We want to make a flying selfie camera for hikers and travellers: a small drone that you toss up from the hand, and that then follows you and films in 1080p. It carries nothing but its own camera. We expect to sell 20,000 a year. It has to live in a rucksack's side pocket, so folded it must fit a space of 100 x 100 x 400 mm, with no loose parts, and you should be able to open it by hand. Open, keep it under 500 mm across and under 800 g ready to fly.

It should fly for 20 minutes on a charge, and for a few seconds lift twice its own weight, so that it can catch itself after the toss. The camera must look anywhere from dead ahead to straight down. People will swap the battery and take out the microSD card on a hillside, so no tools for either. One button runs it, and holding that button must cut the rotors within two seconds even if the software has hung. It's for dry weather, up to 35 °C. If a blade hits a hand or a branch, it should swing aside instead of standing rigid.

We're a precision plastics moulder with a small turning shop, and I want as much of this as possible to run on what we have. Our biggest press is 100 tonnes, and the toolroom won't build a mould with more than two side slides. Assembly is by hand at benches, with screwdrivers, small presses and a plastic welder, so it has to go together in plain steps. Motors, servos, cells, bearings and electronic components we buy in.

**Design reasoning**

**What 700 g and 20 minutes ask for**

I design to 700 g, or 6.9 N. The 500 mm limit allows large, slow rotors. A 430 mm disc has 0.145 m², and hovering on it ideally takes 6.9^1.5 / √(2 × 1.2 × 0.145) = 31 W. With blade, gear, motor and electronics losses I budget 72 W. Twenty minutes then uses 24 Wh.

- Hover: about 1,600 rpm and 0.14 N m per rotor (estimate).
- Peak: 2,500 rpm and 0.34 N m.
- One blade at the peak: 5 N of lift at 161 mm from the mast. If the opposite blade carries nothing, the mast sees 0.81 N m.
- Spin: a blade of about 10 g, centred at 130 mm, pulls 0.010 × 0.13 × 262² = 89 N.

**A shape that folds into a side pocket**

| Choice | Options | Decision |
|---|---|---|
| Rotors | Four 200 mm propellers just fit 500 mm, with 0.126 m² of disc. Two coaxial rotors give 0.145 m². | Coaxial. Four folding arms with folding propellers make 12 hinges, with motor leads through four of them. Coaxial needs four fold hinges and four blade screws, and no lead crosses them. The price is a swashplate. |
| Steering | Vanes under the rotors, or cyclic pitch on one rotor or both | Cyclic on the lower rotor. Vanes would stick out of the body; cyclic on the upper rotor needs links past the lower hub. |
| Drive | Direct, or 5:1 gears | Gears. At 6.4 mN m/A, direct hover takes 22 A per motor; through 5:1 at 95% it takes 4.6 A. |
| Cells | Two or three 18650s; in line or in a triangle | Three in a triangle. Two hold 22 Wh, which is too little. Three in line are 195 mm long and would make the drone about 490 mm tall. |

From the bottom up come the camera, the battery with the boards in front of it, gears, motors, swashplate and the two hubs, 106 mm apart. The body is 60 mm across below. It swells to 75 mm at the shoulder, because the motors reach 32 mm from the mast.

**Two shafts in one mast**

The lower rotor turns on a 6 mm tube, the upper on a 3 mm shaft inside it. Two 6 x 12 x 4 bearings, 38 mm between centres, carry the tube. Two bushes 25 mm apart at its top pass the upper rotor's moment into it. The shaft sees 0.81 N m / 2.65 mm³ = 306 MPa, so it is hardened. Each rotor's lift pushes its lowest bearing up against a moulded shoulder, so no bearing's press fit carries lift. The tube does hang on its knurl in the acetal gear, with 10 N at the peak; that grip is to be tested.

Two 2208 outrunners stand beside the mast, 18 mm out. Each has a 12-tooth brass pinion driving a 60-tooth acetal gear of module 0.5. The peak tooth force is 0.34 / 0.015 = 23 N. The pinions are identical, fitted opposite ways up, so each meets its own gear. Pilots in the moulded deck set the gear centres. Unequal rotor speeds turn the drone about the mast.

**Steering the lower hub**

The lower hub rocks 10° each way on two hardened pins. Two servos tilt the swashplate; a third link stops its outer ring from turning. At full pitch and 2,500 rpm the spin resists with about 2 × 3.4e-6 × 262² × sin 10° × cos 10° = 0.08 N m. Through the links that is about 0.03 N m at each servo, against 0.06 rated and 0.18 stalled.

**Blades that click open and swing aside**

Each blade has a fold hinge 38 mm from the mast and an upright lag screw at 51 mm. A knock swings the blade about the screw. A tail on the knuckle stops it at level, and a ball plunger holds it: 2.9 N × 15.7 mm = 46 mN m, against 9 mN m of blade weight. The rotors therefore stay apart at standstill. To stow it, the user crosses the hubs and folds the blades down.

The blade's weakest section is at the lag hole: 5 N × 110 mm / 8.8 mm³ = 63 MPa, and the spin adds 89 N / 13.9 mm² = 6 MPa. Whether glass-filled nylon takes that isn't shown: the hole's notch, moisture, heat and repeated peaks come on top. They have to be worked in and the root load-cycled; if it falls short, root and fork must grow thicker.

**Seeing ahead and straight down**

The camera turns about the centre of the hemispherical nose, behind a window that runs under the body. A sub-micro servo gives 0.05 N m; about 8 g at 12 mm needs 1 mN m. Rubber dampers take gear whine and knocks. Softer ones would let the lens strike the window, so the processor steadies the rest.

**Pieces for a moulder with two slides**

20,000 a year pays for moulds. The shells split lengthwise: about 130 cm² at 40 MPa needs some 53 tonnes. Walls have 0.6° of draft.

| Pieces | Material | Process, and what it asks |
|---|---|---|
| Shells, battery case and cover, spine, camera cradle and bracket | PC-ABS | Moulded; the bay and its battery share a draft |
| Hub halves, knuckles, blades, gear housing and cover, bearing bridge, swash rings | PA6-GF30 | Moulded; blades gated at the root so that fibres run outward; swash lips swaged hot over their bearings |
| Main gears, links | Acetal | Moulded; gears gated on the hub |
| Window, light ring | PC | Moulded |
| Bezel, button cap | ABS | Moulded, chrome plated |
| Outer, inner shaft | Stainless 304, 420 | Turned and ground; the inner one hardened |
| Pinions | Brass C360 | Turned, hobbed |
| Carrier, spacer, collar | Aluminium 6061-T6 | Turned |
| Pivot pins | 16MnCr5 | Headed, case-hardened, ground |
| Heat spreader | Aluminium 5052-H32 | Stamped |
| Button spring | Stainless 304 | Coiled |
| Four boards | FR4 | Etched, reflowed |

Bought: motors, speed controllers, servos, bearings, bushes, plungers, cells, camera, GPS, aerial, plugs, screws, pins and other small parts.

**Power, leads and the stop**

The 11.1 V, 3 Ah pack holds 33 Wh. It feeds a main switch, a fuse for each speed controller, and separate 5 V supplies for servos and boards. A push-button controller works the main switch directly, so a one-second press cuts the drives whatever the firmware does. The GPS and button leads have plugs too wide for the video and servo leads' sockets. Slots in the deck keep flat leads off the motors. Air enters through eight slots under the battery and leaves through sixteen at the motors.

**Bench order and hillside service**

1. Bearings, motors and bridge go onto the gear housing.
2. The tube rises through its bearings; spacer, swashplate, collar and hub carrier follow from above.
3. The inner shaft rises through the tube; gear cover, shim and clip close it.
4. The spine, carrying the camera, video board and power board, is screwed to the housing; the flight board and servos follow.
5. The lower hub closes round its pivot bushes, the upper one round its shaft, and both round plungers and knuckles.
6. Six screws close the shells. Blades and battery go in last.

The battery slides out after a press on its latch, and the card is reached through the empty bay. Behind a window in the bay's floor, the card's socket has a hinged lid that stands the card up about 10 mm into the bay. One screw frees a blade.

Beside that window the spine keeps two walls of 1.4 x 27 mm, with 2 × 1.4 × 27³ / 12 = 4,600 mm⁴. They carry about 0.22 kg of battery, boards and camera. A knock of ten times gravity, 22 N at 60 mm, bends them 22 × 60³ / (3 × 2,200 × 4,600) = 0.16 mm, even without the shells' help.

**Against the brief**

- Folded, 100 x 100 x 400 mm: met while the blades are held down, 89 x 89 x 362 mm.
- Under 500 mm open: met, 432 mm over the corners of the blade tips.
- Under 800 g: not shown yet; 700 g is the design mass, and the weights of all pieces and leads have to be added up against it.
- 20 minutes: to be tested; 24 of 33 Wh on paper.
- Twice its weight: to be tested; 0.34 / 0.14 gives 2.4. This exceeds the motors' 80 W rating and draws 26 A, so it is for seconds only.
- Camera view: met for the camera's travel, 0 to 90° down; whether the window's edge stays out of the picture is to be tested.
- Follows you, films in 1080p: the bought camera module is rated for 1080p; the firmware that follows and records isn't in the model, and has to be proved in flight.
- One button: met, the body has only one.
- No loose parts, opened by hand, battery out without tools: met. Nothing latches the folded blades, so they can swing out of their 89 mm on the way into the pocket; a catch for them has to be drawn.
- Card without tools: to be tested. A large thumb is about 25 mm wide, and thumb and fingertip together are about 2 × 16 = 32 mm thick (estimates). Both pass the 28 x 34 mm window at the far end of the empty bay; one of 17 mm would stop them.
- Stop within two seconds: missed for rotors at rest, the cut itself to be tested; power is cut after one second by design, and the rotors then coast, as there is no brake. After a cut at the peak, air drag alone leaves 2,500 / (1 + 0.34 / (2 × 0.010 × 0.13² × 262)) = 520 rpm a second later, so each motor needs a brake that closes its windings through resistors, without supply or firmware, when the main switch opens; how hard, before gear teeth strip or the blades swing forward, is to be tested, and room for it is to be found.
- Blades that swing aside: provided, to be tested. They have no guard. Their leading edges and tips need a soft overmoulding; strikes on a dummy hand decide how thick, and nobody tosses it by hand until they pass. The pocket leaves (100 − 89) / 2 = 5.5 mm a side, too little for a folding guard.
- 35 °C: to be tested.
- Press and slides: met; the shells need 53 of the 100 tonnes, and no piece more than two slides (the knuckle has one for its screw's head and one for its nut).
- Own lines: most pieces are moulded or turned; the pivot pins, heat spreader, button spring and boards go outside, and so do hobbing, grinding, hardening, plating and anodising.
- Plain bench steps: to be tested; the swash rings need a heated punch in the press.

**Weak spots that stay open**

- The upper hub stands 160 mm above the top bearing. With the body clamped rigidly, the mast may whirl at 2,100 to 2,600 rpm (estimate), so full-speed runs on a rigid stand are barred. The flight controller must hold the rotors below that range until it senses the toss, and the whirl speed in free flight has to be worked out. If that doesn't lie clear above 2,500 rpm, the mast must become stiffer or shorter.
- A blade bears in its fork on a collar only 4.5 mm across, and relies partly on the spin to hold it out. How far it tips under 5 N has to be calculated; too far, and the collar must be widened.
- Battery current disturbs the compass; the firmware must correct for it.
- The centre of mass lies 1.3 mm behind the mast, which cyclic pitch trims.

**Rotors not yet fit for a hand launch**

The model that follows has neither the motor brakes nor the soft blade edges asked for above. Both hold up release. The catch for the folded blades is still missing too.

design.py (build123d, millimetres) builds the pieces and their assembly, and ends with product, the parts list, where each made piece names the folder of its shop programs. Its other words: bodies: what moves as one, the first standing still; joins: how the copies of a body hold; joints: a tree, each at 0 in the pose drawn; stops: copies that meet at the end of a range; loops: pins that close a linkage; couples: gears, screws, belts and cables; followers: pushed along until they touch; springs: their two ends; cables: drawn only; order: each copy with the way it comes from, and how far; show: about six seconds of the product at work; stands: false if it is held, hung or bolted down; limbs: a latch, tab or flap that bends as part of its piece; yearly: how many are made in a year; spec: the ratings, loads, sizes and flows of such a product; drives: what moves each axis; balances: it walks, flies, swims or balances. Part 1 of 3:

FILE: design.py
"""Flying selfie camera: two geared coaxial rotors with folding blades, cyclic pitch on the lower one, a tilting camera."""

import functools
import math

from build123d import *


EX, EY, EZ = Vector(1, 0, 0), Vector(0, 1, 0), Vector(0, 0, 1)
FRONT, REAR = -1, 1
SIDES = (-1, 1)
DRAFT = 0.6  # degrees, on moulded walls
LEAN = math.tan(math.radians(DRAFT))
PRESS = 0.04  # interference of a moulded seat, on diameter
SLIP = 0.02  # play of a ground shaft in a reamed bore, on diameter
BOND = 0.2  # play of a bonded seat; the adhesive takes up the moulding's scatter
LEAD_IN = 0.3
PILOT, CLEAR = 1.6, 2.2  # holes for 2 mm tapping screws

# Body
WALL = 1.8
NOSE_R = 30  # the lower body and its hemisphere; the camera tilts about its centre
FLANK = [(30, 80), (30.8, 106), (32.4, 131), (34.7, 157), (36.6, 174), (37.5, 187), (36.6, 197), (32, 205), (24.5, 210.6), (14, 214.8)]  # radius, height
MOUTH_D, MOUTH_Z = 34, 214
TONGUE_H = 1.2  # tongue and rebate along the seam
SHELL_SCREWS = [(26, 59), (28.6, 133), (33.3, 191)]  # x, z; the left row mirrors the right
WING_T = 2  # the screws also clamp the spine's wings and the bearing bridge's ears
WELL_D, WELL_FLOOR, SHELL_PILOT, SHELL_CLEAR = 3.6, 2.8, 1.3, 1.9
SLOT_W, SLOT_TOP = 17, 41
SLOT_BACK = 12  # the slot runs on past the bottom, for the view straight down
LEDGE_W, LEDGE_T = 1.2, 1.1
VENT_W, VENT_H, VENT_PITCH, VENT_COUNT = 1.8, 15, 4, 8
VENT_ROWS = (31, 161, 178)  # air enters under the battery, passes the boards and leaves by the motors

# Button
BUTTON_Z = 78
SEAT_D, SEAT_Y, SEAT_BORE = 22, -30.3, 17
BLEND_D, BLEND_H, BLEND_R = 27, 4, 8  # the seat runs out into the body
BEZEL_D, BEZEL_TOP_D, BEZEL_H, BEZEL_SPIGOT = 20.6, 15.6, 2.7, 2
RING_D, RING_BORE, RING_FLANGE_D = 14, 11.1, 16.1
CAP_D, CAP_FLANGE_D, CAP_FLANGE_T = 10.8, 12.6, 0.9
CAP_GROOVE_D, CAP_GROOVE_W, CAP_GROOVE_H = 7, 0.7, 0.25
SWITCH_H, SWITCH_BODY_H, SWITCH_TRAVEL = 4.3, 3.5, 0.25
CAP_ROOF, CAP_PLAY = 1.3, 0.4  # a spring holds the cap this far off the switch
SPRING_D, SPRING_WIRE, SPRING_COILS, SPRING_FREE = 4.6, 0.3, 4, 8

# Rotor heads
UPPER_Z, LOWER_Z = 346, 240
HUB_END, HUB_H, HUB_WALL = 41.5, 11.5, 1.8
HUB_BLOCK, HUB_FACET = 21, 2.5
ARM_W, UPPER_W, LOWER_W = 7.5, 17, 14  # half widths
HUB_SCREW_X, HUB_GRIP = 15.3, 8.5
DOME_D, DOME_H, DOME_R = 33, 10, 9
FOLD_X, LAG_X, FORK_END = 38, 51, 56
FOLD_PIN_D, FOLD_PIN_L = 2, 12  # in blind holes
KNUCKLE_W, KNUCKLE_PLAY, FORK_H, FORK_GAP, FORK_ROOT = 8, 0.15, 13, 5, 43
TAIL_L, TAIL_H, TAIL_R, TAIL_GAP = 16, 7, 2.5, 0.1  # its end passes the plunger's face by the gap
PLUNGER_D, PLUNGER_L, PLUNGER_COLLAR, PLUNGER_COLLAR_T, PLUNGER_BALL, PLUNGER_STROKE = 4, 5, 4.6, 1, 3, 0.8  # GN 614, behind each tail
DETENT_PRELOAD = 0.1  # an open blade keeps the ball pushed in this far
LAG_D, LAG_L, LAG_HEAD_D, LAG_HEAD_H, LAG_SEAT = 2.5, 12, 4.7, 1.4, 5  # ISO 7380
LAG_HOLE, LAG_NUT_AF, LAG_NUT_SEAT = LAG_D + 0.1, 5, -3.9  # ISO 10511, pressed into its pocket
ROTOR_R = 215
ROOT_W, ROOT_T, COLLAR_D, COLLAR_H = 6.2, 3, 4.5, FORK_GAP - 0.1
BLADE_TOP, BLADE_NOSE, BLADE_LAND = 1.35, -3.2, 1
BLADE_ROWS = [(53, 48, 14.2, 2.6), (84, 43.4, 12.5, 1.8), (ROTOR_R, 23.2, 5.6, 1.4)]  # radius, chord, droop, thickness
AEROFOIL = [(0, 0), (0.025, 0.55), (0.08, 0.9), (0.17, 1), (0.33, 0.9), (0.55, 0.6), (0.8, 0.26), (1, 0)]  # shares of chord and thickness
BLADE_HEEL = [(53.5, 2.9), (57.5, 6), (62.5, 18), (68, 31.5), (73.5, 46)]

# Mast
TUBE_D, TUBE_BORE, TUBE_TOP = 6, 3.6, 339.2
NECK_D, NECK_EDGE = 5.5, 0.2  # above the step that seats the hub carrier
KNURL_D = 6.2
SHAFT_D, SHAFT_FOOT, SHAFT_TOP = 3, 122.7, 353
SHAFT_FLAT, FLAT_TOP = 1.2, 137  # a flat clocks the inner gear, and its end stops it
BUSH_D, BUSH_L = 4.5, 3
TOP_SEAT_L, TOP_SEAT_DRILL, TOP_SEAT_RUN_OUT = 28, 4.3, 1  # a bush at each end of this seat keeps the shaft from bowing against the tube
CROSS_PIN_D, CROSS_PIN_WALL, CROSS_PIN_SLOT, CROSS_PIN_L, HEAD_PIN_L = 1.5, 0.3, 0.18, 8, 12  # ISO 8752
CARRIER_D, CARRIER_H, PIVOT_D, JOURNAL_D, JOURNAL_L, PIVOT_EDGE = 11, 5.5, 2, 3, 3.5, 0.15
PIVOT_GRIP, PIVOT_L = PIVOT_D - 0.02, (CARRIER_D - TUBE_BORE) / 2 - 0.1  # pressed into the carrier up to its shoulder, and on through the tube's wall
PIVOT_BUSH_X = CARRIER_D / 2 + 0.2
MAST_BEARING, FOOT_BEARING, SWASH_BEARING = (6, 12, 4), (3, 7, 3), (15, 21, 4)  # bore, outside, width: MR126, 683, 6702
TOP_BEARING_Z, DECK_BEARING_Z, FOOT_BEARING_Z = 183.5, 145.5, 125
CLIP_GROOVE, CLIP_GROOVE_W, CLIP_T = 2.3, 0.65, 0.6  # DIN 6799
SHIM_D, SHIM_T = 4.5, 0.5  # between the clip and the foot bearing; it touches the inner ring only

# Swashplate and links
SWASH_Z = 203.5
CENTRE_BALL_D, CENTRE_BALL_W, CENTRE_RING_D, CENTRE_RING_W = 10, 6, 14, 4  # GE6C
SWASH_BEARING_Z = 194
TURNING_D, FIXED_D, FIXED_FOOT = 16.8, 24.4, 192.5
LIP_T, LIP_H, LIP_REACH = 0.8, 0.6, 0.6  # swaged hot over the rings of both bearings
BALL_D, STALK_D, STUD_REACH = 4, 2.2, 4
EYE_D, EYE_T, ROD_D = 6.6, 2.4, 3
HUB_BALL = Vector(0, -LOWER_W - STUD_REACH, LOWER_Z)
TURNING_BALL, STUD_BOSS_W, STUD_PILOT_L = Vector(-8, -11.5, SWASH_Z), 4.4, 4.6
FIXED_BALL_Z = 194.5
STAY_X, STAY_POST_T, STAY_POST_W = -19, 2, 5.2  # the link that keeps the fixed ring from turning
LOCK_D, LOCK_H, LOCK_NOSE_D, LOCK_NOSE, LOCK_SCREW, LOCK_SCREW_L = 24, 7, 15, 2.8, 2.5, 4
LOCK_SCREW_Z = (LOCK_NOSE + LOCK_H) / 2
DRIVER_Y, DRIVER_PLAY, PRONG_D, PRONG_END = 10, 0.15, 2, 11.5  # two pins in the collar drive the turning ring by its prongs, level with the ball's centre
SPACER_D, SPACER_BORE, SPACER_EDGE = 7.8, 6.1, 0.15

# Gear train
MODULE, GEAR_TEETH, PINION_TEETH, SHIFT, BACKLASH = 0.5, 60, 12, 0.35, 0.06
MOTOR_X = MODULE * (GEAR_TEETH + PINION_TEETH) / 2
RATIO = GEAR_TEETH / PINION_TEETH
GEAR_W, OUTER_GEAR_Z, INNER_GEAR_Z, GEAR_PIN_Z = 4, 140.5, 134, 132
END_PLAY = 0.2  # of the inner shaft, between its clip and its gear
GEAR_HUB_FOOT, TUBE_FOOT = 138.5, 139.3  # the tube's end stops on a lip in the outer gear
PINION_W, PINION_L, PINION_HUB_D, PINION_Z = 5, 11.5, 4.8, 133.5
MOTOR_D, MOTOR_H, MOTOR_BASE_D, MOTOR_BASE_H, MOTOR_HOLES, MOTOR_SHAFT_D = 27.9, 21, 24, 3.5, 16, 3
MOTOR_PILOT_D, MOTOR_PILOT_H, MOTOR_PILOT_PLAY = 8, 2, 0.05  # in the deck; it sets the centre distance
MOTOR_TAPS = [(0, MOTOR_HOLES / 2), (0, -MOTOR_HOLES / 2), (9.5, 0), (-9.5, 0)]  # M3 at 16 and 19
MOTOR_WASHER_T = 0.5
BELL_GAP = 0.8  # between a motor's bell and the housing's gusset
STATOR_D, STATOR_H = 22, 8
DECK_Z, DECK_T, DECK_R, DECK_Y = 151, 2.5, 30.8, 24.5
LEG_X, LEG_Y, LEG_D, LEG_FLOOR, LEG_SPIGOT, LEG_PILOT_H = 17.5, 16.3, 7.6, 1.8, 4.3, 1
PILLAR_Y, PILLAR_D = 11, 7.8
GUSSET_Y, GUSSET_T, GUSSET_FOOT, GUSSET_TOP, WEB_Y = 14, 1.9, 13.5, 4.5, 5.2
COVER_Z, COVER_T, COVER_TOP = 127.7, 1.8, 146
COVER_OUTLINE = [(24, 4), (8, 18.5), (-8, 18.5), (-24, 4), (-24, -4), (-8, -18.5), (8, -18.5), (24, -4)]
BRIDGE_Z, BRIDGE_T = 185.5, 2
BRIDGE_ARM = [(22, 8), (30, 6), (35.2, 2)]  # x and half width, out to the top shell screws
BRIDGE_RIB_T, BRIDGE_RIB_H, EAR_W, EAR_H = 1.6, 4.5, 5, 6
LINK_ROOM_D = 9.5  # a notch in the bridge's arm lets each servo's link swing
GPS_X, GPS_W, GPS_H = 23.7, 12, 5
ESC_L, ESC_W, ESC_T, ESC_Z = 22, 12, 4.5, 137
MOTOR_SOCKET, MOTOR_SOCKET_X, MOTOR_PINS = (12, 5, 7), 6.5, 3.5  # MR30, on each controller's face: width, thickness and length; its place; the pitch
MOTOR_PLUG_IN, MOTOR_PLUG_OUT, PLUG_GRIP = 5, 4.5, 0.01  # a plug's interference, on each side
PHASE_X, PHASE_NOTCH_W, PHASE_NOTCH_Y = 8.2, 7.6, 17  # where a motor's leads pass the deck
LEAD_X, LEAD_Y, LEAD_SLOT_W, LEAD_SLOT_T = 15, 21.8, 4.8, 1.2  # slots in the deck keep the flat leads off the motors
LEAD_SLOTS = [(-1, FRONT), (1, FRONT), (1, REAR)]

# Servos: length, width, length over the ears, ear thickness, hole pitch, hole, height above and below the ears, axis from the end, collar, its height, spline, its height and grooves
CYCLIC_SERVO = dict(length=22.8, width=12.2, ears=32.3, ear=2.5, pitch=27.8, hole=2.1, up=6.8, down=15.9, axis=6.1, collar=11.6, collar_h=4, spline=4.8, spline_h=3, grooves=21)
TILT_SERVO = dict(length=16.2, width=8.3, ears=22, ear=1, pitch=19.6, hole=1.5, up=3.5, down=9.2, axis=4, collar=7, collar_h=2, spline=3.6, spline_h=2.4, grooves=15)
SERVO_X, SERVO_Y, SERVO_Z = 3.5, 21.3, 179
HORN_R, HORN_Z, HORN_T = 10, 13.5, 1.5
SERVO_BALL_X, SERVO_BALL_Y = SERVO_X + HORN_Z - STUD_REACH, SERVO_Y - HORN_R
LUG_L, LUG_W = 6, 4.6
LINK_L = FIXED_BALL_Z - SERVO_Z
RING_STAY, POST_STAY = Vector(STAY_X, 0, FIXED_BALL_Z), Vector(STAY_X, LINK_L, FIXED_BALL_Z)

# Spine and battery
BAY_FLOOR, BAY_RIM, BAY_WALL, BAY_PLAY, BAY_LEAD_IN = -8, 17.5, 1.5, 0.1, 0.6
ROOF_LIP = [(19.5, 20.2), (10, 24.5)]  # the roof runs on past the rim, behind the barb
TAB_W, TAB_FOOT, SPINE_PILOT_L = 25, 14.5, 9  # the tab that carries the camera's dampers
SPINE_W, SPINE_FOOT, SPINE_TOP, SPINE_RIB_H, SPINE_BOSS_D = 21.6, 42, 122, 4.5, 7.4
CASE_W, CASE_FOOT, CASE_TOP, CASE_WALL, CASE_PARTING = 40.2, 44, 120, 1.2, 19
CASE_KEY, CASE_LEAD_IN = 6, 1
CASE_Z = (CASE_FOOT + CASE_TOP) / 2
CELL_D, PACK_L, PACK_FOOT = 18.5, 67.5, 45.5  # three 18650 cells in their sleeve, under their protection board
LATCH_W, LATCH_T, LATCH_ROOT, LATCH_BARB, LATCH_TIP, LATCH_PLAY, LATCH_SWING = 12, 1.9, 4, 1.2, 32, 0.3, 5.2
SHELF_W, SHELF_T, SHELF_Z = 18, 1.5, 114.8  # under the latch; it shields the cells
HATCH_PLAY, HATCH_GAP = 0.3, 0.2
SCOOP_W, SCOOP_TOP, SCOOP_Y, SCOOP_WALL = 17, 130, 26.2, 1.4  # room for a fingertip on the latch
PINCH_X, PINCH_Y, PINCH_Z, PINCH_H = 11, 22.6, 87, 22  # a recess each side of the rear cell, to pull the battery by
CONTACT_W, CONTACT_H, CONTACT_PITCH, CONTACT_BLADE, CONTACT_BASE, CONTACT_TIP = 15.6, 6, 2.5, 0.8, 1.3, 4.5
CONTACT_SLOT, LEAF_T, LEAF_BEND = 1.5, 0.15, 0.1

# Boards: width, height, thickness; the height of their middles; their screws
BOARD_Y, PLATE_CORNER = -13, 2
POWER_BOARD, FLIGHT_BOARD, STACK_Z, STACK_GAP = (43, 25, 1.2), (40, 25, 1), 107, 5
STACK_HOLES = [(-16.5, 0), (16.5, 0)]
VIDEO_BOARD, VIDEO_Z = (44, 46, 1), 68
VIDEO_HOLES = [(x, y) for x in (-18, 18) for y in (-9, 9)]
BUTTON_BOARD, BUTTON_BOARD_Y = (20, 26, 1), -22.5
BUTTON_HOLES = [(-6, -9.5), (6, 9.5)]
FLIGHT_Y = BOARD_Y - POWER_BOARD[2] - STACK_GAP
PROCESSOR_W, PROCESSOR_H, PROCESSOR_X = 14, 1.3, 4
SPREADER_W, SPREADER_T, SPREADER_FOOT, SPREADER_TOP, SPREADER_NOTCH = 41.5, 1, -24, 20, (-6.5, 12)  # the notch leaves two sockets free
SPREADER_GAP, PAD_T, STACK_WASHER_T = 3.5, 2.5, 0.3
CARD_WINDOW = (28, 34, 0, 8)  # width, height and place on the video board: finger and thumb reach the card through the battery bay
CARD_SOCKET, CARD_SOCKET_Z = (14, 15.5, 1.9), 15  # on the video board's back, above the processor; its lid hinges at the top
AERIAL_L, AERIAL_W, AERIAL_T, AERIAL_Z, AERIAL_TURN = 20, 8, 0.3, 24, -55  # inside the nose's left cheek, 11 from the nearest metal

# Sockets and pads on the boards
PLUG_H, PLUG_IN, UPRIGHT_PLUG_H = 1.5, 0.7, 4.3  # JST SH: a lead's height over the board, the mouth inside the edge, an upright socket's height
TOP_SOCKETS = {"front servo": -13.4, "front controller": -7, "rear controller": -1.1, "GPS": 6.3, "rear servo": 14.2}  # along the flight board's edges
FOOT_SOCKETS = {"video": -10.4, "button": -7.7, "power": 2.2, "tilt servo": 13.55}  # the button's lies on the back
POWER_SOCKET_X = 3.9  # on the power board
SUPPLY_SOCKET, SUPPLY_PITCH, SUPPLY_PLUG_IN, SUPPLY_PLUG_OUT = (12, 2, 7.6), 2, 5, 1.2  # Molex Pico-Lock, 4 ways: width, thickness and length
SUPPLY_X, SUPPLY_MOUTH = {FRONT: 6.8, REAR: -7.5}, 11.8  # one for each controller, along the power board's top edge
BUTTON_SOCKET_X, VIDEO_SOCKET, AERIAL_SOCKET = 3, (-12, 18.5), (-18.8, 16.2)

# Camera
TILT = 35  # degrees below the horizon
CRADLE_W, CRADLE_FLOOR, CRADLE_H, CRADLE_WALL, CRADLE_EAR = 18.6, 3.5, 8, 1.3, 2.5
CAMERA_W, CAMERA_H, LENS_D, LENS_FRONT, FLEX_Y = 15.7, 8, 14.4, 25.3, 5.5
BRACKET_Y, BRACKET_T, BRACKET_FOOT, BRACKET_TOP = 13, 1.5, 14, 41
BRACKET_ARM, BRACKET_ARM_T, TILT_PILOT = 14, 3, 1.1
DAMPERS = [(x, z) for x in (-7, 7) for z in (20, 36.5)]  # they take gear whine and knocks; the processor steadies the video against the rotors' beat
DAMPER_BORE, DAMPER_HOLE, DAMPER_D, DAMPER_FLANGE = 4, 6, 9, 1.5


def facing(at, way, x_dir=None):
    """The plane through a point, square to a direction."""
    return Plane(origin=at, x_dir=x_dir, z_dir=way) if x_dir else Plane(origin=at, z_dir=way)


def front_plane(y=0, x=0, z=0):
    """Sketches on it read x and z, and grow toward the front."""
    return Plane(origin=(x, y, z), x_dir=EX, z_dir=-EY)


def peg(at, way, d, length, mode=Mode.ADD, draft=DRAFT):
    """A round boss or cored hole: d across at its root, narrowing by its draft."""
    tip = d / 2 - length * math.tan(math.radians(draft))
    add(Solid.make_cone(d / 2, tip, length, facing(at, way)) if draft else Solid.make_cylinder(d / 2, length, facing(at, way)), mode=mode)


def bore(at, way, d, length, lead=0.0):
    """A straight hole, with a lead-in at its mouth."""
    peg(at, way, d, length, Mode.SUBTRACT, 0)
    if lead:
        peg(at, way, d + 2 * lead, lead, Mode.SUBTRACT, 45)


def outline(plane, points, radius=0.0):
    with BuildSketch(plane) as sketch:
        Polygon(*points, align=None)
        if radius:
            fillet(sketch.vertices(), radius)
    return sketch.sketch


def panel(plane, width, height, radius=0.0):
    with BuildSketch(plane) as sketch:
        RectangleRounded(width, height, radius) if radius else Rectangle(width, height)
    return sketch.sketch


def turned(points, mode=Mode.ADD):
    """Revolves a half section of (radius, z) about the z axis."""
    revolve(outline(Plane.XZ, points), Axis.Z, mode=mode)


def sleeve(bore_d, d, z0, z1, edge=0.0):
    """The half section of a tube with its four edges broken."""
    a, b = bore_d / 2, d / 2
    if not edge:
        return [(a, z0), (b, z0), (b, z1), (a, z1)]
    return [(a + edge, z0), (b - edge, z0), (b, z0 + edge), (b, z1 - edge), (b - edge, z1), (a + edge, z1), (a, z1 - edge), (a, z0 + edge)]


def brick(x0, x1, y0, y1, z0, z1):
    return Solid.make_box(abs(x1 - x0), abs(y1 - y0), abs(z1 - z0), Plane((min(x0, x1), min(y0, y1), min(z0, z1))))


# ---------------------------------------------------------------- body


@functools.cache
def skin(inset, side):
    """The body's outer form, shrunk by inset, for the shell on that side."""
    flank = Edge.make_spline([Vector(*row) for row in FLANK], tangents=[EY, Vector(-1, 0.3)])
    steps = [1 - (1 - k / 24) ** 1.5 for k in range(25)]
    points = [flank.position_at(t) + EZ.cross(flank.tangent_at(t)) * inset for t in steps]
    with BuildPart() as body:
        with BuildSketch(Plane(origin=(0, 0, 0), x_dir=EY * -side, z_dir=EX * -side)):
            with BuildLine():
                RadiusArc((0, inset), (NOSE_R - inset, NOSE_R), inset - NOSE_R)
                Line((NOSE_R - inset, NOSE_R), points[0])
                Spline(*points, tangents=(EY, flank.tangent_at(1)))
                Polyline(points[-1], (0, points[-1].Y), (0, inset))
            make_face()
        revolve(axis=Axis.Z)
    return body.part


@functools.cache
def nose(inset):
    """The hemisphere and a length of the lower body, shrunk by inset."""
    r = NOSE_R - inset
    with BuildPart() as body:
        with BuildSketch(Plane.XZ.rotated((0, 0, 30))):
            with BuildLine():
                RadiusArc((0, inset), (r, NOSE_R), -r)
                Polyline((r, NOSE_R), (r, 2 * NOSE_R), (0, 2 * NOSE_R), (0, inset))
            make_face()
        revolve(axis=Axis.Z)
    return body.part


@functools.cache
def camera_slot(grown):
    """The room of the camera slot, grown all round; it narrows toward the rear by its draft."""
    width, back = SLOT_W + 2 * grown, SLOT_BACK + grown
    with BuildPart() as slot:
        with BuildSketch(front_plane(-NOSE_R - 1, 0, SLOT_TOP + grown - 35)):
            SlotOverall(70, width, rotation=90)
        extrude(amount=NOSE_R + 1 + back + 1, dir=EY, taper=DRAFT)
        with BuildSketch(Plane.XY.offset(-2)):
            with Locations((0, back - 40)):
                SlotOverall(80, width + 2, rotation=90)
        extrude(amount=SLOT_TOP + 10, mode=Mode.INTERSECT)
    return slot.part


def button_seat():
    with BuildPart() as seat:
        with BuildSketch(Plane(origin=(0, SEAT_Y, BUTTON_Z), x_dir=EZ, z_dir=-EX)):
            with BuildLine():
                Polyline((SEAT_D / 2, 0), (0, 0), (0, BLEND_H), (BLEND_D / 2, BLEND_H))
                RadiusArc((SEAT_D / 2, 0), (BLEND_D / 2, BLEND_H), BLEND_R)
            make_face()
        revolve(axis=Axis((0, 0, BUTTON_Z), EY))
    return seat.part


def shell_wall(side):
    """What both shells share: the wall with its mouth, the seam, the rib that the screws draw onto the deck, and their bosses."""
    with BuildPart() as shell:
        add(skin(0, side))
        if side == FRONT:
            add(button_seat())
        add(skin(WALL, side), mode=Mode.SUBTRACT)
        bore((0, 0, MOUTH_Z - 10), EZ, MOUTH_D, 20)
        if side == FRONT:
            add(brick(-50, 50, TONGUE_H, 50, -5, 220), mode=Mode.SUBTRACT)
            add(brick(-50, 50, 0, 5, -5, 220) - skin(WALL / 2 + 0.1, side), mode=Mode.SUBTRACT)
        else:
            add(brick(-50, 50, -50, 0, -5, 220), mode=Mode.SUBTRACT)
            add(brick(-50, 50, -5, TONGUE_H + 0.2, -5, 220) & skin(WALL / 2, side), mode=Mode.SUBTRACT)
        with BuildPart(mode=Mode.PRIVATE) as inside:
            rib_z = DECK_Z - DECK_T / 2
            turned([(DECK_R, rib_z - 0.45), (DECK_R + 5, rib_z - 1.1), (DECK_R + 5, rib_z + 1.1), (DECK_R, rib_z + 0.45)])
            add(brick(-50, 50, side * (TONGUE_H + 0.5), -side * 50, 0, 220), mode=Mode.SUBTRACT)
            width = WELL_D + 2.2 if side == REAR else 3.8
            for x, z in SHELL_SCREWS:
                for hand in SIDES:
                    with BuildSketch(facing((hand * (x + 4), side * WING_T / 2, z), EY * side, EX)):
                        SlotCenterToCenter(8, width)
                    extrude(amount=22, taper=-DRAFT)
            add(skin(WALL * 0.6, side), mode=Mode.INTERSECT)
            if side == REAR:
                add(brick(-50, 50, -5, TONGUE_H + 0.3, -5, 220) - skin(WALL + 0.15, side), mode=Mode.SUBTRACT)  # clear of the tongue
        add(inside.part)
    return shell.part


def make_front_shell():
    with BuildPart() as shell:
        add(shell_wall(FRONT))
        add((nose(WALL / 3) - nose(WALL + LEDGE_T)) & camera_slot(LEDGE_W) & brick(-20, 20, -40, -0.5, -5, 50))  # ledge for the window
        add(camera_slot(0) - nose(WALL), mode=Mode.SUBTRACT)
        add(camera_slot(-LEDGE_W), mode=Mode.SUBTRACT)
        peg((0, SEAT_Y, BUTTON_Z), EY, SEAT_BORE + 0.1, 5, Mode.SUBTRACT)
        for x, z in BUTTON_HOLES:  # posts for the button board
            top = Vector(x, BUTTON_BOARD_Y - BUTTON_BOARD[2], BUTTON_Z + z)
            add(Solid.make_cone(2, 2.1, 6, facing(top, -EY)) & skin(WALL * 0.6, FRONT))
            bore(top, -EY, PILOT, 4.6, LEAD_IN)
        for x, z in SHELL_SCREWS:
            for hand in SIDES:
                bore((hand * x, 0, z), -EY, SHELL_PILOT, 7.5)
    return shell.part


def battery_outline(y, grown=0.0, roof=0.0):
    """The battery's section, grown all round. Its top corners are cut off, so that it enters the hatch one way up only."""
    x, foot, top, key = CASE_W / 2 + grown, CASE_FOOT - grown, CASE_TOP + grown - roof, CASE_KEY + grown * (2 - math.sqrt(2)) - roof
    return outline(front_plane(y), [(-x, foot), (x, foot), (x, top - key), (x - key, top), (key - x, top), (-x, top - key)], 2 + grown)


def hatch(grown=0.0):
    with BuildPart() as room:
        extrude(battery_outline(NOSE_R + 5, HATCH_PLAY + grown), 20)
    return room.part


def scoop(grown=0.0):
    """The dish over the latch; it runs on down into the hatch."""
    with BuildPart() as room:
        extrude(panel(front_plane(SCOOP_Y - grown, 0, CASE_TOP), SCOOP_W - 2 + 2 * grown, 2 * (SCOOP_TOP - CASE_TOP - 1 + grown), 4 + grown), -8 - grown, taper=-10)
    return room.part


def make_rear_shell():
    over_barb = CASE_TOP + LATCH_BARB + 0.2
    with BuildPart() as shell:
        add(shell_wall(REAR))
        with BuildPart(mode=Mode.PRIVATE) as dish:
            add(scoop(SCOOP_WALL) & skin(WALL * 0.6, REAR))
            extrude(panel(front_plane(NOSE_R + 5, 0, over_barb - 10), 2 * SCOOP_W, 20), 15, taper=-DRAFT, mode=Mode.SUBTRACT)
        add(dish.part)
        add([camera_slot(0), hatch(), scoop()], mode=Mode.SUBTRACT)
        for x, z in SHELL_SCREWS:
            for hand in SIDES:
                peg((hand * x, WELL_FLOOR, z), EY, WELL_D, 22, Mode.SUBTRACT, -DRAFT)
                bore((hand * x, -1, z), EY, SHELL_CLEAR, 5)
        with BuildSketch(front_plane(40)):
            with Locations(*((0, z) for z in VENT_ROWS)), GridLocations(VENT_PITCH, 0, VENT_COUNT, 1):
                SlotOverall(VENT_H, VENT_W, rotation=90)
        extrude(amount=20, mode=Mode.SUBTRACT)
    return shell.part


WINDOW_PLACE = Pos(0, 0, NOSE_R) * Rot(145, 0, 0)  # the window's z axis leaves it square to the middle of its arc


def make_window():
    with BuildPart() as window:
        add(WINDOW_PLACE.inverse() * nose(0))
        add(WINDOW_PLACE.inverse() * nose(WALL), mode=Mode.SUBTRACT)
        add(WINDOW_PLACE.inverse() * camera_slot(-0.1), mode=Mode.INTERSECT)
    return window.part


# The button's pieces stand on the shell's seat, z outward.
SWITCH_TOP = SEAT_Y - BUTTON_BOARD_Y + BUTTON_BOARD[2] + SWITCH_H
CAP_TOP, CAP_TRAVEL = BEZEL_H + 0.3, CAP_PLAY + SWITCH_TRAVEL
SPRING_FOOT = SWITCH_TOP - SWITCH_H + SWITCH_BODY_H
SPRING_L = CAP_TOP - CAP_ROOF - SPRING_FOOT


def make_bezel():
    spigot = SEAT_BORE / 2 - 0.05
    with BuildPart() as bezel:
        turned([(RING_D / 2 + 0.12, -BEZEL_SPIGOT), (spigot - LEAD_IN, -BEZEL_SPIGOT), (spigot, LEAD_IN - BEZEL_SPIGOT), (spigot, 0), (BEZEL_D / 2, 0), (BEZEL_D / 2, 0.6),
                (BEZEL_TOP_D / 2, BEZEL_H), (RING_D / 2 + 0.07, BEZEL_H)])
    return bezel.part


def make_light_ring():
    top, step, foot = BEZEL_H + 0.2, -BEZEL_SPIGOT, -BEZEL_SPIGOT - 3
    with BuildPart() as ring:
        turned([(RING_BORE / 2, step), (CAP_FLANGE_D / 2 + 0.2, step), (CAP_FLANGE_D / 2 + 0.25, foot), (RING_FLANGE_D / 2 - 0.05, foot), (RING_FLANGE_D / 2, step), (RING_D / 2 + 0.02, step),
                (RING_D / 2 - 0.03, top - 0.2), (RING_D / 2 - 0.3, top), (RING_BORE / 2 + 0.06, top)])
    return ring.part


def make_button_cap():
    top, roof, step, tip = CAP_TOP, CAP_TOP - CAP_ROOF, -BEZEL_SPIGOT, SWITCH_TOP + CAP_PLAY
    with BuildPart() as cap:
        turned([(0, tip), (1.1, tip), (1.2, roof), (CAP_D / 2 - 1.2, roof), (CAP_D / 2 - 1.1, step - CAP_FLANGE_T), (CAP_FLANGE_D / 2, step - CAP_FLANGE_T),
                (CAP_FLANGE_D / 2, step), (CAP_D / 2, step), (CAP_D / 2 - 0.06, top - 0.25), (CAP_D / 2 - 0.3, top), (0, top)])
        turned([((CAP_GROOVE_D - CAP_GROOVE_W) / 2, top), (CAP_GROOVE_D / 2, top - CAP_GROOVE_H), ((CAP_GROOVE_D + CAP_GROOVE_W) / 2, top)], Mode.SUBTRACT)
    return cap.part


def make_button_spring():
    with BuildPart() as spring:
        turned(sleeve(SPRING_D - 2 * SPRING_WIRE, SPRING_D, 0, SPRING_L))
    return spring.part


# ---------------------------------------------------------------- rotor heads


PLUNGER_X = FOLD_X - TAIL_L
DETENT_X = PLUNGER_X + PLUNGER_STROKE - DETENT_PRELOAD - PLUNGER_BALL / 2  # the ball's centre


def bar_blank(width):
    with BuildPart() as blank:
        with BuildSketch(front_plane()):
            SlotOverall(2 * HUB_END, HUB_H)
        extrude(amount=width, taper=DRAFT)
    return blank.part


def hub_bar(width):
    """Half a hub bar, in front of the parting plane: hollow block, two arms with the knuckles' beds and the plungers' seats, and two screw bosses."""
    reach, room_h = FOLD_X - TAIL_L - 0.4, HUB_H - 2 * HUB_WALL
    plan = [(HUB_END + 1, 0), (HUB_END + 1, -ARM_W), (HUB_BLOCK + HUB_FACET, -ARM_W), (HUB_BLOCK, -width)]
    bed = [(reach, -TAIL_H / 2), (FOLD_X - FORK_H / 2, -TAIL_H / 2), (FOLD_X - FORK_H / 2, -HUB_H), (HUB_END + 2, -HUB_H), (HUB_END + 2, HUB_H), (reach, HUB_H)]
    with BuildPart() as bar:
        add(bar_blank(width))
        extrude(outline(Plane.XY, plan + [(-x, y) for x, y in reversed(plan)]), HUB_H, both=True, mode=Mode.INTERSECT)
        chamfer(bar.edges().filter_by(lambda e: abs(e.center().Y + ARM_W) < 0.01 and abs(e.center().X) > HUB_BLOCK + HUB_FACET + 1), 0.3)
        extrude(panel(front_plane(), 2 * (HUB_SCREW_X - 4.2), room_h, 0.8), width - HUB_WALL, taper=DRAFT, mode=Mode.SUBTRACT)
        extrude(panel(front_plane(), 2 * (reach - HUB_WALL), room_h, 0.8), HUB_GRIP - 2, taper=DRAFT, mode=Mode.SUBTRACT)
        for hand in SIDES:
            extrude(outline(front_plane(), [(hand * x, z) for x, z in bed][::hand]), KNUCKLE_W / 2 + KNUCKLE_PLAY, dir=-EY, taper=DRAFT, mode=Mode.SUBTRACT)
            bore((hand * FOLD_X, -KNUCKLE_W / 2 - KNUCKLE_PLAY, 0), -EY, FOLD_PIN_D, (FOLD_PIN_L - KNUCKLE_W) / 2 + 0.1, LEAD_IN)
            peg((hand * HUB_SCREW_X, 1.5 - HUB_GRIP, 0), EY, 5.4, HUB_GRIP - 1.5)
            peg((hand * HUB_SCREW_X, -HUB_GRIP, 0), EY, 2.7, HUB_GRIP, Mode.SUBTRACT, -DRAFT)
            bore((hand * PLUNGER_X, 0, 0), EX * -hand, PLUNGER_D - PRESS, PLUNGER_X - HUB_SCREW_X)  # the screws draw the halves onto the plunger
            bore((hand * PLUNGER_X, 0, 0), EX * -hand, PLUNGER_COLLAR + 0.1, PLUNGER_COLLAR_T)
    return bar.part


def hub_pockets(nut_hand, width):
    peg((-nut_hand * HUB_SCREW_X, -HUB_GRIP, 0), -EY, 5, width, Mode.SUBTRACT, -DRAFT)
    extrude(outline(front_plane(-HUB_GRIP, nut_hand * HUB_SCREW_X), hexagon(5.05)), width, taper=-DRAFT, mode=Mode.SUBTRACT)


def hexagon(across_flats):
    return [(across_flats / math.sqrt(3) * math.cos(k * math.pi / 3), across_flats / math.sqrt(3) * math.sin(k * math.pi / 3)) for k in range(6)]


def dome(inset, foot):
    """The upper hub's dome; its top and its floor slope a little, for draft."""
    r, top = DOME_D / 2 - inset, HUB_H / 2 + DOME_H - inset
    with BuildPart() as cap:
        with BuildSketch(Plane.XZ) as section:
            Polygon((0, foot), (r, foot + (0.7 if inset else 0)), (r, top - 0.6), (0, top + 0.2), align=None)
            fillet(section.vertices().filter_by(lambda v: v.X > 1 and v.Y > top - 1), DOME_R - inset * 1.4)
        revolve(axis=Axis((0, 0, 0), (0, 0, -1)), revolution_arc=180)
    return cap.part


def make_upper_hub_half():
    with BuildPart() as half:
        add(hub_bar(UPPER_W))
        add(dome(0, HUB_H / 2 - 0.6))
        add(dome(HUB_WALL, HUB_H / 2), mode=Mode.SUBTRACT)
        hub_pockets(-1, UPPER_W)
        extrude(panel(front_plane(), 4.2, HUB_H - 2), UPPER_W - 1, taper=-DRAFT)  # the post that takes the shaft and its pin
        bore((0, 0, -HUB_H), EZ, SHAFT_D - PRESS, SHAFT_TOP - UPPER_Z + HUB_H)  # the screws draw the halves onto the shaft
        bore((0, 0, 0), -EY, CROSS_PIN_D, 7)
        peg((0, -UPPER_W, 0), EY, 2.4, UPPER_W - 6.5, Mode.SUBTRACT)
    return half.part


def make_lower_hub_half():
    with BuildPart() as half:
        add(hub_bar(LOWER_W))
        for hand in SIDES:  # a rib clamps each feathering bush, and a web behind it keeps bush and pivot in
            extrude(panel(front_plane(0, hand * (PIVOT_BUSH_X + BUSH_L / 2)), BUSH_L, HUB_H - 2), LOWER_W - 1, taper=-DRAFT)
            extrude(panel(front_plane(0, hand * (PIVOT_BUSH_X + BUSH_L + 2)), 5, HUB_WALL), LOWER_W - 1, taper=-DRAFT)
            bore((0, 0, 0), EX * hand, BUSH_D - 0.02, PIVOT_BUSH_X + BUSH_L)
            bore((0, 0, 0), EX * hand, JOURNAL_D + 0.3, PIVOT_BUSH_X + JOURNAL_L)
        hub_pockets(1, LOWER_W)
        peg((0, 1 - LOWER_W, 0), EY, 5.5, 4.8)
        bore((0, -LOWER_W, 0), EY, 3, 4.8)  # for an M2 heat-set insert
        with BuildSketch(Plane.XY):  # the mast's way, long enough for the hub to rock
            Ellipse(TUBE_D / 2 + 0.5, TUBE_D / 2 + 1.8)
        extrude(amount=HUB_H, both=True, mode=Mode.SUBTRACT)
    return half.part


def make_knuckle():
    """About its fold pin; the tail lies on the hub's floor and stops the blade at level, and the plunger's ball holds it there by a notch in its end."""
    lag, end, root = LAG_X - FOLD_X, FORK_END - FOLD_X, FORK_ROOT - FOLD_X
    with BuildPart() as knuckle:
        with BuildSketch(front_plane()) as side:
            Polygon((-1.5, -FORK_H / 2), (end, -FORK_H / 2), (end, FORK_H / 2), (-1.5, FORK_H / 2), align=None)
            fillet(side.vertices().group_by(Axis.X)[0], 4.4)
            with Locations((1 + TAIL_GAP - TAIL_L / 2, 0)):
                RectangleRounded(TAIL_L + 2, TAIL_H, TAIL_R)
            with Locations((root + end / 2, 0)):
                Rectangle(end, FORK_GAP, mode=Mode.SUBTRACT)
            fillet(side.vertices().group_by(Axis.X)[-1], 1)
            with Locations(Vector(DETENT_X - FOLD_X, 0) + Vector(-0.1, 0).rotate(Axis.Z, -45)):  # set high, so that the ball bears on its lower flank at 45 degrees
                Circle(PLUNGER_BALL / 2 + 0.1, mode=Mode.SUBTRACT)
        extrude(amount=KNUCKLE_W / 2, both=True, taper=DRAFT)
        with BuildSketch(Plane.XY):
            with Locations((-lag, 0)):
                RectangleRounded(2 * (end + lag) - 0.1, KNUCKLE_W + 0.4, KNUCKLE_W / 2)
        extrude(amount=FORK_H, both=True, mode=Mode.INTERSECT)
        for way in SIDES:  # the tail is cored from both sides
            with BuildSketch(facing((-8, way * KNUCKLE_W / 2, 0), EY * -way, EX)):
                SlotOverall(10.4, TAIL_H - 3.4)
            extrude(amount=KNUCKLE_W / 2 - 1, taper=2 * DRAFT, mode=Mode.SUBTRACT)
        bore((0, -KNUCKLE_W, 0), EY, FOLD_PIN_D + 0.2, 2 * KNUCKLE_W)
        bore((lag, 0, LAG_SEAT), EZ, LAG_HEAD_D + 0.2, 2)
        bore((lag, 0, -FORK_H), EZ, LAG_HOLE, 2 * FORK_H)
        extrude(outline(facing((lag, 0, LAG_NUT_SEAT), -EZ, EX), hexagon(LAG_NUT_AF - PRESS)), 3, mode=Mode.SUBTRACT)
    return knuckle.part


def camber(row, share):
    """A point of the blade's middle surface, at a share of the chord."""
    x, chord, droop, thickness = row
    return Vector(x, BLADE_NOSE + chord * share, BLADE_TOP - thickness / 2 - droop * ((share - 0.1) / 0.9) ** 2)


def blade_section(row):
    shares = [math.sqrt(share) for share, _ in AEROFOIL]
    top, bottom = ([camber(row, share) + EZ * (way * (BLADE_LAND + (row[3] - BLADE_LAND) * full) / 2) for share, full in AEROFOIL] for way in (1, -1))
    return Face(Wire([Edge.make_spline(top, parameters=shares), Edge.make_line(top[-1], bottom[-1]), Edge.make_spline(bottom, parameters=shares), Edge.make_line(bottom[0], top[0])]))


def make_lower_blade():
    """Along +x from the mast, leading edge toward -y: it turns clockwise, seen from above."""
    with BuildPart() as blade:
        loft([blade_section(row) for row in BLADE_ROWS], ruled=True)
        with BuildSketch(Plane.XY):
            with BuildLine():
                Spline(*BLADE_HEEL)
                Polyline(BLADE_HEEL[-1], (FORK_ROOT, BLADE_HEEL[-1][1]), (FORK_ROOT, -6), (BLADE_HEEL[0][0], -6), BLADE_HEEL[0])
            make_face()
        extrude(amount=20, both=True, mode=Mode.SUBTRACT)
        with BuildSketch(Plane.XY):
            with Locations((LAG_X + 2.5, 0)):
                SlotCenterToCenter(5, ROOT_W)
        extrude(amount=ROOT_T / 2, both=True)
        add(Pos(LAG_X, 0, -COLLAR_H / 2) * make_dowel(COLLAR_D, COLLAR_H, LEAD_IN))  # the screw draws the fork's cheeks onto this collar
        bore((LAG_X, 0, -FORK_GAP), EZ, LAG_D + 0.2, 2 * FORK_GAP)
    return blade.part


def make_upper_blade():
    with BuildPart() as blade:
        mirror(make_lower_blade(), about=Plane.XZ)
    return blade.part


# ---------------------------------------------------------------- mast and swashplate

TUBE_L, SHAFT_L = TUBE_TOP - TUBE_FOOT, SHAFT_TOP - SHAFT_FOOT
KNURL_L = DECK_BEARING_Z - TUBE_FOOT - 1
CLIP_Z = FOOT_BEARING_Z - SHIM_T - SHAFT_FOOT
STEP_Z = LOWER_Z - CARRIER_H / 2 + LEAD_IN - (TUBE_D - NECK_D) / 2 - TUBE_FOOT  # the carrier's chamfer seats on this cone
NECK_Z = STEP_Z + (TUBE_D - NECK_D + SLIP) / 2


def make_outer_shaft():
    r, neck, floor = TUBE_D / 2, (NECK_D - SLIP) / 2, TUBE_L - TOP_SEAT_L
    with BuildPart() as tube:
        turned([(BUSH_D / 2, 0), (KNURL_D / 2 - LEAD_IN, 0), (KNURL_D / 2, LEAD_IN), (KNURL_D / 2, KNURL_L), (r, KNURL_L), (r, STEP_Z), (neck, NECK_Z), (neck, TUBE_L - NECK_EDGE),
                (neck - NECK_EDGE, TUBE_L), (BUSH_D / 2, TUBE_L), (BUSH_D / 2, floor), (TUBE_BORE / 2, floor), (TUBE_BORE / 2, BUSH_L), (BUSH_D / 2, BUSH_L)])
        bore((0, 0, floor), -EZ, TOP_SEAT_DRILL, TOP_SEAT_RUN_OUT)  # the drill runs on past the reamer
        peg((0, 0, floor - TOP_SEAT_RUN_OUT), -EZ, TOP_SEAT_DRILL, TOP_SEAT_RUN_OUT, Mode.SUBTRACT, 59)  # and leaves the cone of its point
        bore((-TUBE_D, 0, LOWER_Z - TUBE_FOOT), EX, PIVOT_D, 2 * TUBE_D)
    return tube.part


def make_inner_shaft():
    r, groove = SHAFT_D / 2, CLIP_Z - CLIP_GROOVE_W
    with BuildPart() as shaft:
        turned([(0, 0), (r - LEAD_IN, 0), (r, LEAD_IN), (r, groove), (CLIP_GROOVE / 2, groove), (CLIP_GROOVE / 2, CLIP_Z), (r, CLIP_Z), (r, SHAFT_L - LEAD_IN), (r - LEAD_IN, SHAFT_L), (0, SHAFT_L)])
        add(brick(-r, r, -r, -SHAFT_FLAT, 0, FLAT_TOP - SHAFT_FOOT), mode=Mode.SUBTRACT)
        for z in (GEAR_PIN_Z, UPPER_Z):
            bore((0, -SHAFT_D, z - SHAFT_FOOT), EY, CROSS_PIN_D, 2 * SHAFT_D)
    return shaft.part


def make_hub_carrier():
    with BuildPart() as carrier:
        turned(sleeve(NECK_D, CARRIER_D, -CARRIER_H / 2, CARRIER_H / 2, LEAD_IN))
        bore((-CARRIER_D, 0, 0), EX, PIVOT_GRIP, 2 * CARRIER_D)
    return carrier.part


def make_pivot_pin():
    """Its shoulder lies on z = 0, and the journal stands above it."""
    a, b = PIVOT_D / 2, JOURNAL_D / 2
    with BuildPart() as pin:
        turned([(0, -PIVOT_L), (a - PIVOT_EDGE, -PIVOT_L), (a, PIVOT_EDGE - PIVOT_L), (a, 0), (b, 0), (b, JOURNAL_L - LEAD_IN), (b - LEAD_IN, JOURNAL_L), (0, JOURNAL_L)])
    return pin.part

def make_lock_collar():
    """It holds the centre ball down, and carries the two pins that drive the swashplate."""
    a, b = TUBE_D / 2, LOCK_D / 2
    with BuildPart() as collar:
        turned([(a + LEAD_IN, 0), (SPACER_D / 2, 0), (LOCK_NOSE_D / 2, LOCK_NOSE), (b, LOCK_NOSE), (b, LOCK_H - LEAD_IN), (b - LEAD_IN, LOCK_H), (a + LEAD_IN, LOCK_H), (a, LOCK_H - LEAD_IN), (a, LEAD_IN)])
        bore((0, 0, LOCK_SCREW_Z), EX, LOCK_SCREW, LOCK_D)
        for side in SIDES:
            bore((0, side * DRIVER_Y, LOCK_H), -EZ, FOLD_PIN_D - 0.02, LOCK_H, LEAD_IN)
    return collar.part


SPACER_Z = TOP_BEARING_Z + MAST_BEARING[2]
SPACER_L = SWASH_Z - CENTRE_BALL_W / 2 - SPACER_Z


def make_mast_spacer():
    with BuildPart() as spacer:
        turned(sleeve(SPACER_BORE, SPACER_D, 0, SPACER_L, SPACER_EDGE))
    return spacer.part


def ball_on_stalk(centre, way, length):
    """A moulded linkage ball; the stalk leaves it along way."""
    add(Solid.make_sphere(BALL_D / 2, facing(centre, way)))
    peg(centre, way, STALK_D, length, draft=0)


def lip(seat_r, inward, z, way, swaged):
    """A lip on the edge of a bearing's seat: upright and tapered as moulded, and spread over the bearing's ring once it is swaged."""
    back, spread, crest = seat_r + inward * LIP_T, seat_r - inward * LIP_REACH, seat_r + inward * LEAD_IN / 2
    tip = z + way * LIP_H * (1 if swaged else (spread**2 - back**2) / (seat_r * crest - back**2))
    turned([(back, z), *([(spread, z), (spread, tip)] if swaged else [(seat_r, z), (crest, tip)]), (back, tip)])


def make_turning_ring(swaged=True):
    """About the swashplate's centre."""
    seat, spigot, foot, top = (CENTRE_RING_D - PRESS) / 2, (SWASH_BEARING[0] + PRESS) / 2, SWASH_BEARING_Z - SWASH_Z, CENTRE_RING_W / 2
    shoulder = foot + SWASH_BEARING[2]
    with BuildPart() as ring:
        turned([(0, foot), (spigot - PRESS, foot), (spigot, foot + 1.2), (spigot, shoulder), (spigot + 0.7, shoulder), (TURNING_D / 2, 0), (TURNING_D / 2, top), (0, top)])
        for hand in SIDES:
            face = Vector(TURNING_BALL.X, TURNING_BALL.Y + STUD_REACH) * hand
            extrude(panel(Plane.XY.shift_origin(face + EY * hand * 3), STUD_BOSS_W, 6, 0.5), top, both=True)
            bore(face, EY * hand, PILOT, STUD_PILOT_L)
            for side in SIDES:
                peg((side * ((FOLD_PIN_D + PRONG_D) / 2 + DRIVER_PLAY), hand * PRONG_END, 0), EY * -hand, PRONG_D, PRONG_END - seat, draft=0)
        peg((0, 0, -top), -EZ, 12, -foot, Mode.SUBTRACT, -3)
        bore((0, 0, top), -EZ, 2 * seat, CENTRE_RING_W)
        lip(seat, 1, top, 1, swaged)
        lip(spigot - PRESS, -1, foot, -1, swaged)
    return ring.part


def make_fixed_ring(swaged=True):
    """About the swashplate's centre."""
    foot, level, top = FIXED_FOOT - SWASH_Z, FIXED_BALL_Z - SWASH_Z, SWASH_BEARING_Z + SWASH_BEARING[2] - SWASH_Z
    with BuildPart() as ring:
        turned([(0, foot), (FIXED_D / 2 - 0.05, foot), (FIXED_D / 2, level), (FIXED_D / 2 - 0.08, top), (0, top)])
        for side in SIDES:
            extrude(panel(Plane.XY.shift_origin((5, side * SERVO_BALL_Y, 0)).offset(level), 8.8, BALL_D, 0.8), 1.5, both=True)
            ball_on_stalk(Vector(SERVO_BALL_X, side * SERVO_BALL_Y, level), -EX, 4.5)
        extrude(panel(Plane.XY.shift_origin((STAY_X + 6, 0, 0)).offset(level), 4.8, BALL_D, 0.8), 1.5, both=True)
        ball_on_stalk(Vector(STAY_X, 0, level), EX, 4.5)
        bore((0, 0, top), -EZ, SWASH_BEARING[1] - PRESS, SWASH_BEARING[2])
        bore((0, 0, top), -EZ, SWASH_BEARING[1] - 2, 10)
        lip((SWASH_BEARING[1] - PRESS) / 2, 1, top, 1, swaged)
    return ring.part


def ball_link(length):
    """Along x from one ball's centre to the other's; each eye snaps over its ball along z."""
    seat, lip = BALL_D / 2 + 0.02, 0.75
    lip_r, neck = math.sqrt(seat**2 - lip**2), EYE_D / 2 - 0.7
    with BuildPart() as link:
        rod = [(neck, 0), (neck, 1.05), (neck + 3.5, ROD_D / 2), (length - neck - 3.5, ROD_D / 2), (length - neck, 1.05), (length - neck, 0)]
        revolve(outline(Plane.XY, rod), Axis.X)
        for x in (0, length):
            with BuildSketch(front_plane(0, x)):
                with BuildLine():
                    ThreePointArc((lip_r, -lip), (seat, 0), (lip_r, lip))
                    Polyline((lip_r, lip), (seat + 0.25, EYE_T / 2), (EYE_D / 2 - 0.5, EYE_T / 2))
                    ThreePointArc((EYE_D / 2 - 0.5, EYE_T / 2), (EYE_D / 2, 0), (EYE_D / 2 - 0.5, -EYE_T / 2))
                    Polyline((EYE_D / 2 - 0.5, -EYE_T / 2), (seat + 0.25, -EYE_T / 2), (lip_r, -lip))
                make_face()
            revolve(axis=Axis((x, 0, 0), EZ))
    return link.part


def make_pitch_link():
    return ball_link((HUB_BALL - TURNING_BALL).length)


def make_swash_link():
    return ball_link(LINK_L)


# ---------------------------------------------------------------- gear train


def teeth(count, shift, turn=0.0):
    """Involute teeth of 20 degrees; turn, in pitches, is where the first one stands."""
    angle = math.radians(20)
    pitch = MODULE * count / 2
    base, root, tip = pitch * math.cos(angle), pitch - MODULE * (1.25 - shift), pitch + MODULE * (1 + shift)
    involute = lambda a: math.tan(a) - a
    half = lambda r: (MODULE * (math.pi / 2 + 2 * shift * math.tan(angle)) - BACKLASH) / (2 * pitch) + involute(angle) - involute(math.acos(min(base / r, 1)))
    point = lambda k, way, r: (r * math.cos(a := 2 * math.pi * (k + turn) / count + way * half(r)), r * math.sin(a))
    start = max(base, root)
    edges = []
    for k in range(count):
        flanks = [Edge.make_three_point_arc(*(point(k, way, r) for r in (start, (start + tip) / 2, tip)[::-way])) for way in SIDES]
        undercuts = [Edge.make_line(point(k, way, root), point(k, way, start)) for way in SIDES if start > root]
        edges += [*flanks, *undercuts, Edge.make_line(point(k, -1, tip), point(k, 1, tip)), Edge.make_line(point(k, 1, root), point(k + 1, -1, root))]
    return Face(Wire(edges))


GEAR_RIM_R, GEAR_WEB, GEAR_HUB_D = 12.6, 1.6, 10


def gear_wheel(hub_d):
    """Toothed rim on a web with six windows, standing on z = 0."""
    with BuildPart() as wheel:
        extrude(teeth(GEAR_TEETH, -SHIFT, 0.5), GEAR_W, dir=EZ)
        for z, way in ((0, 1), (GEAR_W, -1)):
            depth = way * (GEAR_W - GEAR_WEB) / 2
            turned([(hub_d / 2, z), (GEAR_RIM_R, z), (GEAR_RIM_R - 0.2, z + depth), (hub_d / 2 + 0.2, z + depth)], Mode.SUBTRACT)
        with PolarLocations(8.8, 6):
            Hole(2)
    return wheel.part


def make_outer_gear():
    foot, top = GEAR_HUB_FOOT - OUTER_GEAR_Z, DECK_BEARING_Z - OUTER_GEAR_Z
    with BuildPart() as gear:
        add(gear_wheel(GEAR_HUB_D))
        peg((0, 0, 0), -EZ, GEAR_HUB_D, -foot)
        peg((0, 0, GEAR_W), EZ, SPACER_D, top - GEAR_W)  # this nose passes the lift to the bearing's inner ring
        bore((0, 0, top), -EZ, KNURL_D - 0.08, DECK_BEARING_Z - TUBE_FOOT, LEAD_IN)
        bore((0, 0, top), -EZ, BUSH_D, top - foot)
    return gear.part


def make_inner_gear():
    foot, hub_foot = FOOT_BEARING_Z + FOOT_BEARING[2] + END_PLAY - INNER_GEAR_Z, COVER_Z + COVER_T + END_PLAY + 0.4 - INNER_GEAR_Z
    with BuildPart() as gear:
        add(gear_wheel(CROSS_PIN_L))
        peg((0, 0, 0), -EZ, CROSS_PIN_L, -hub_foot)
        peg((0, 0, hub_foot), -EZ, 4.7, hub_foot - foot)
        bore((0, 0, GEAR_W), -EZ, SHAFT_D, GEAR_W - foot, LEAD_IN)
        add(brick(-1, 1, -SHAFT_FLAT - 0.5, -SHAFT_FLAT, foot, FLAT_TOP - INNER_GEAR_Z))
        bore((0, -CROSS_PIN_L, GEAR_PIN_Z - INNER_GEAR_Z), EY, CROSS_PIN_D, 2 * CROSS_PIN_L)
    return gear.part


PINION_BORE, PINION_EDGE = MOTOR_SHAFT_D - 0.02, 0.2


def make_pinion():
    """Teeth at one end of a plain sleeve: one pinion is fitted teeth up and the other teeth down, so each meets its own gear."""
    with BuildPart() as pinion:
        extrude(teeth(PINION_TEETH, SHIFT), PINION_W, dir=EZ)
        peg((0, 0, PINION_W), EZ, PINION_HUB_D, PINION_L - PINION_W, draft=0)
        bore((0, 0, 0), EZ, PINION_BORE, PINION_L, PINION_EDGE)
        bore((0, 0, PINION_L), -EZ, PINION_BORE, 1, PINION_EDGE)
    return pinion.part


def ear_holes(servo):
    """Where a servo's two screws lie along it, from its output."""
    return [servo["axis"] - servo["length"] / 2 + way * servo["pitch"] / 2 for way in SIDES]


LOW_EAR_Z, HIGH_EAR_Z = (SERVO_Z + along for along in ear_holes(CYCLIC_SERVO))
LEGS = [(hand * LEG_X, side * LEG_Y) for hand in SIDES for side in SIDES]
COVER_FLOOR = COVER_Z + COVER_T
PILLAR_SPIGOT, SPIGOT_H = 5, 0.9
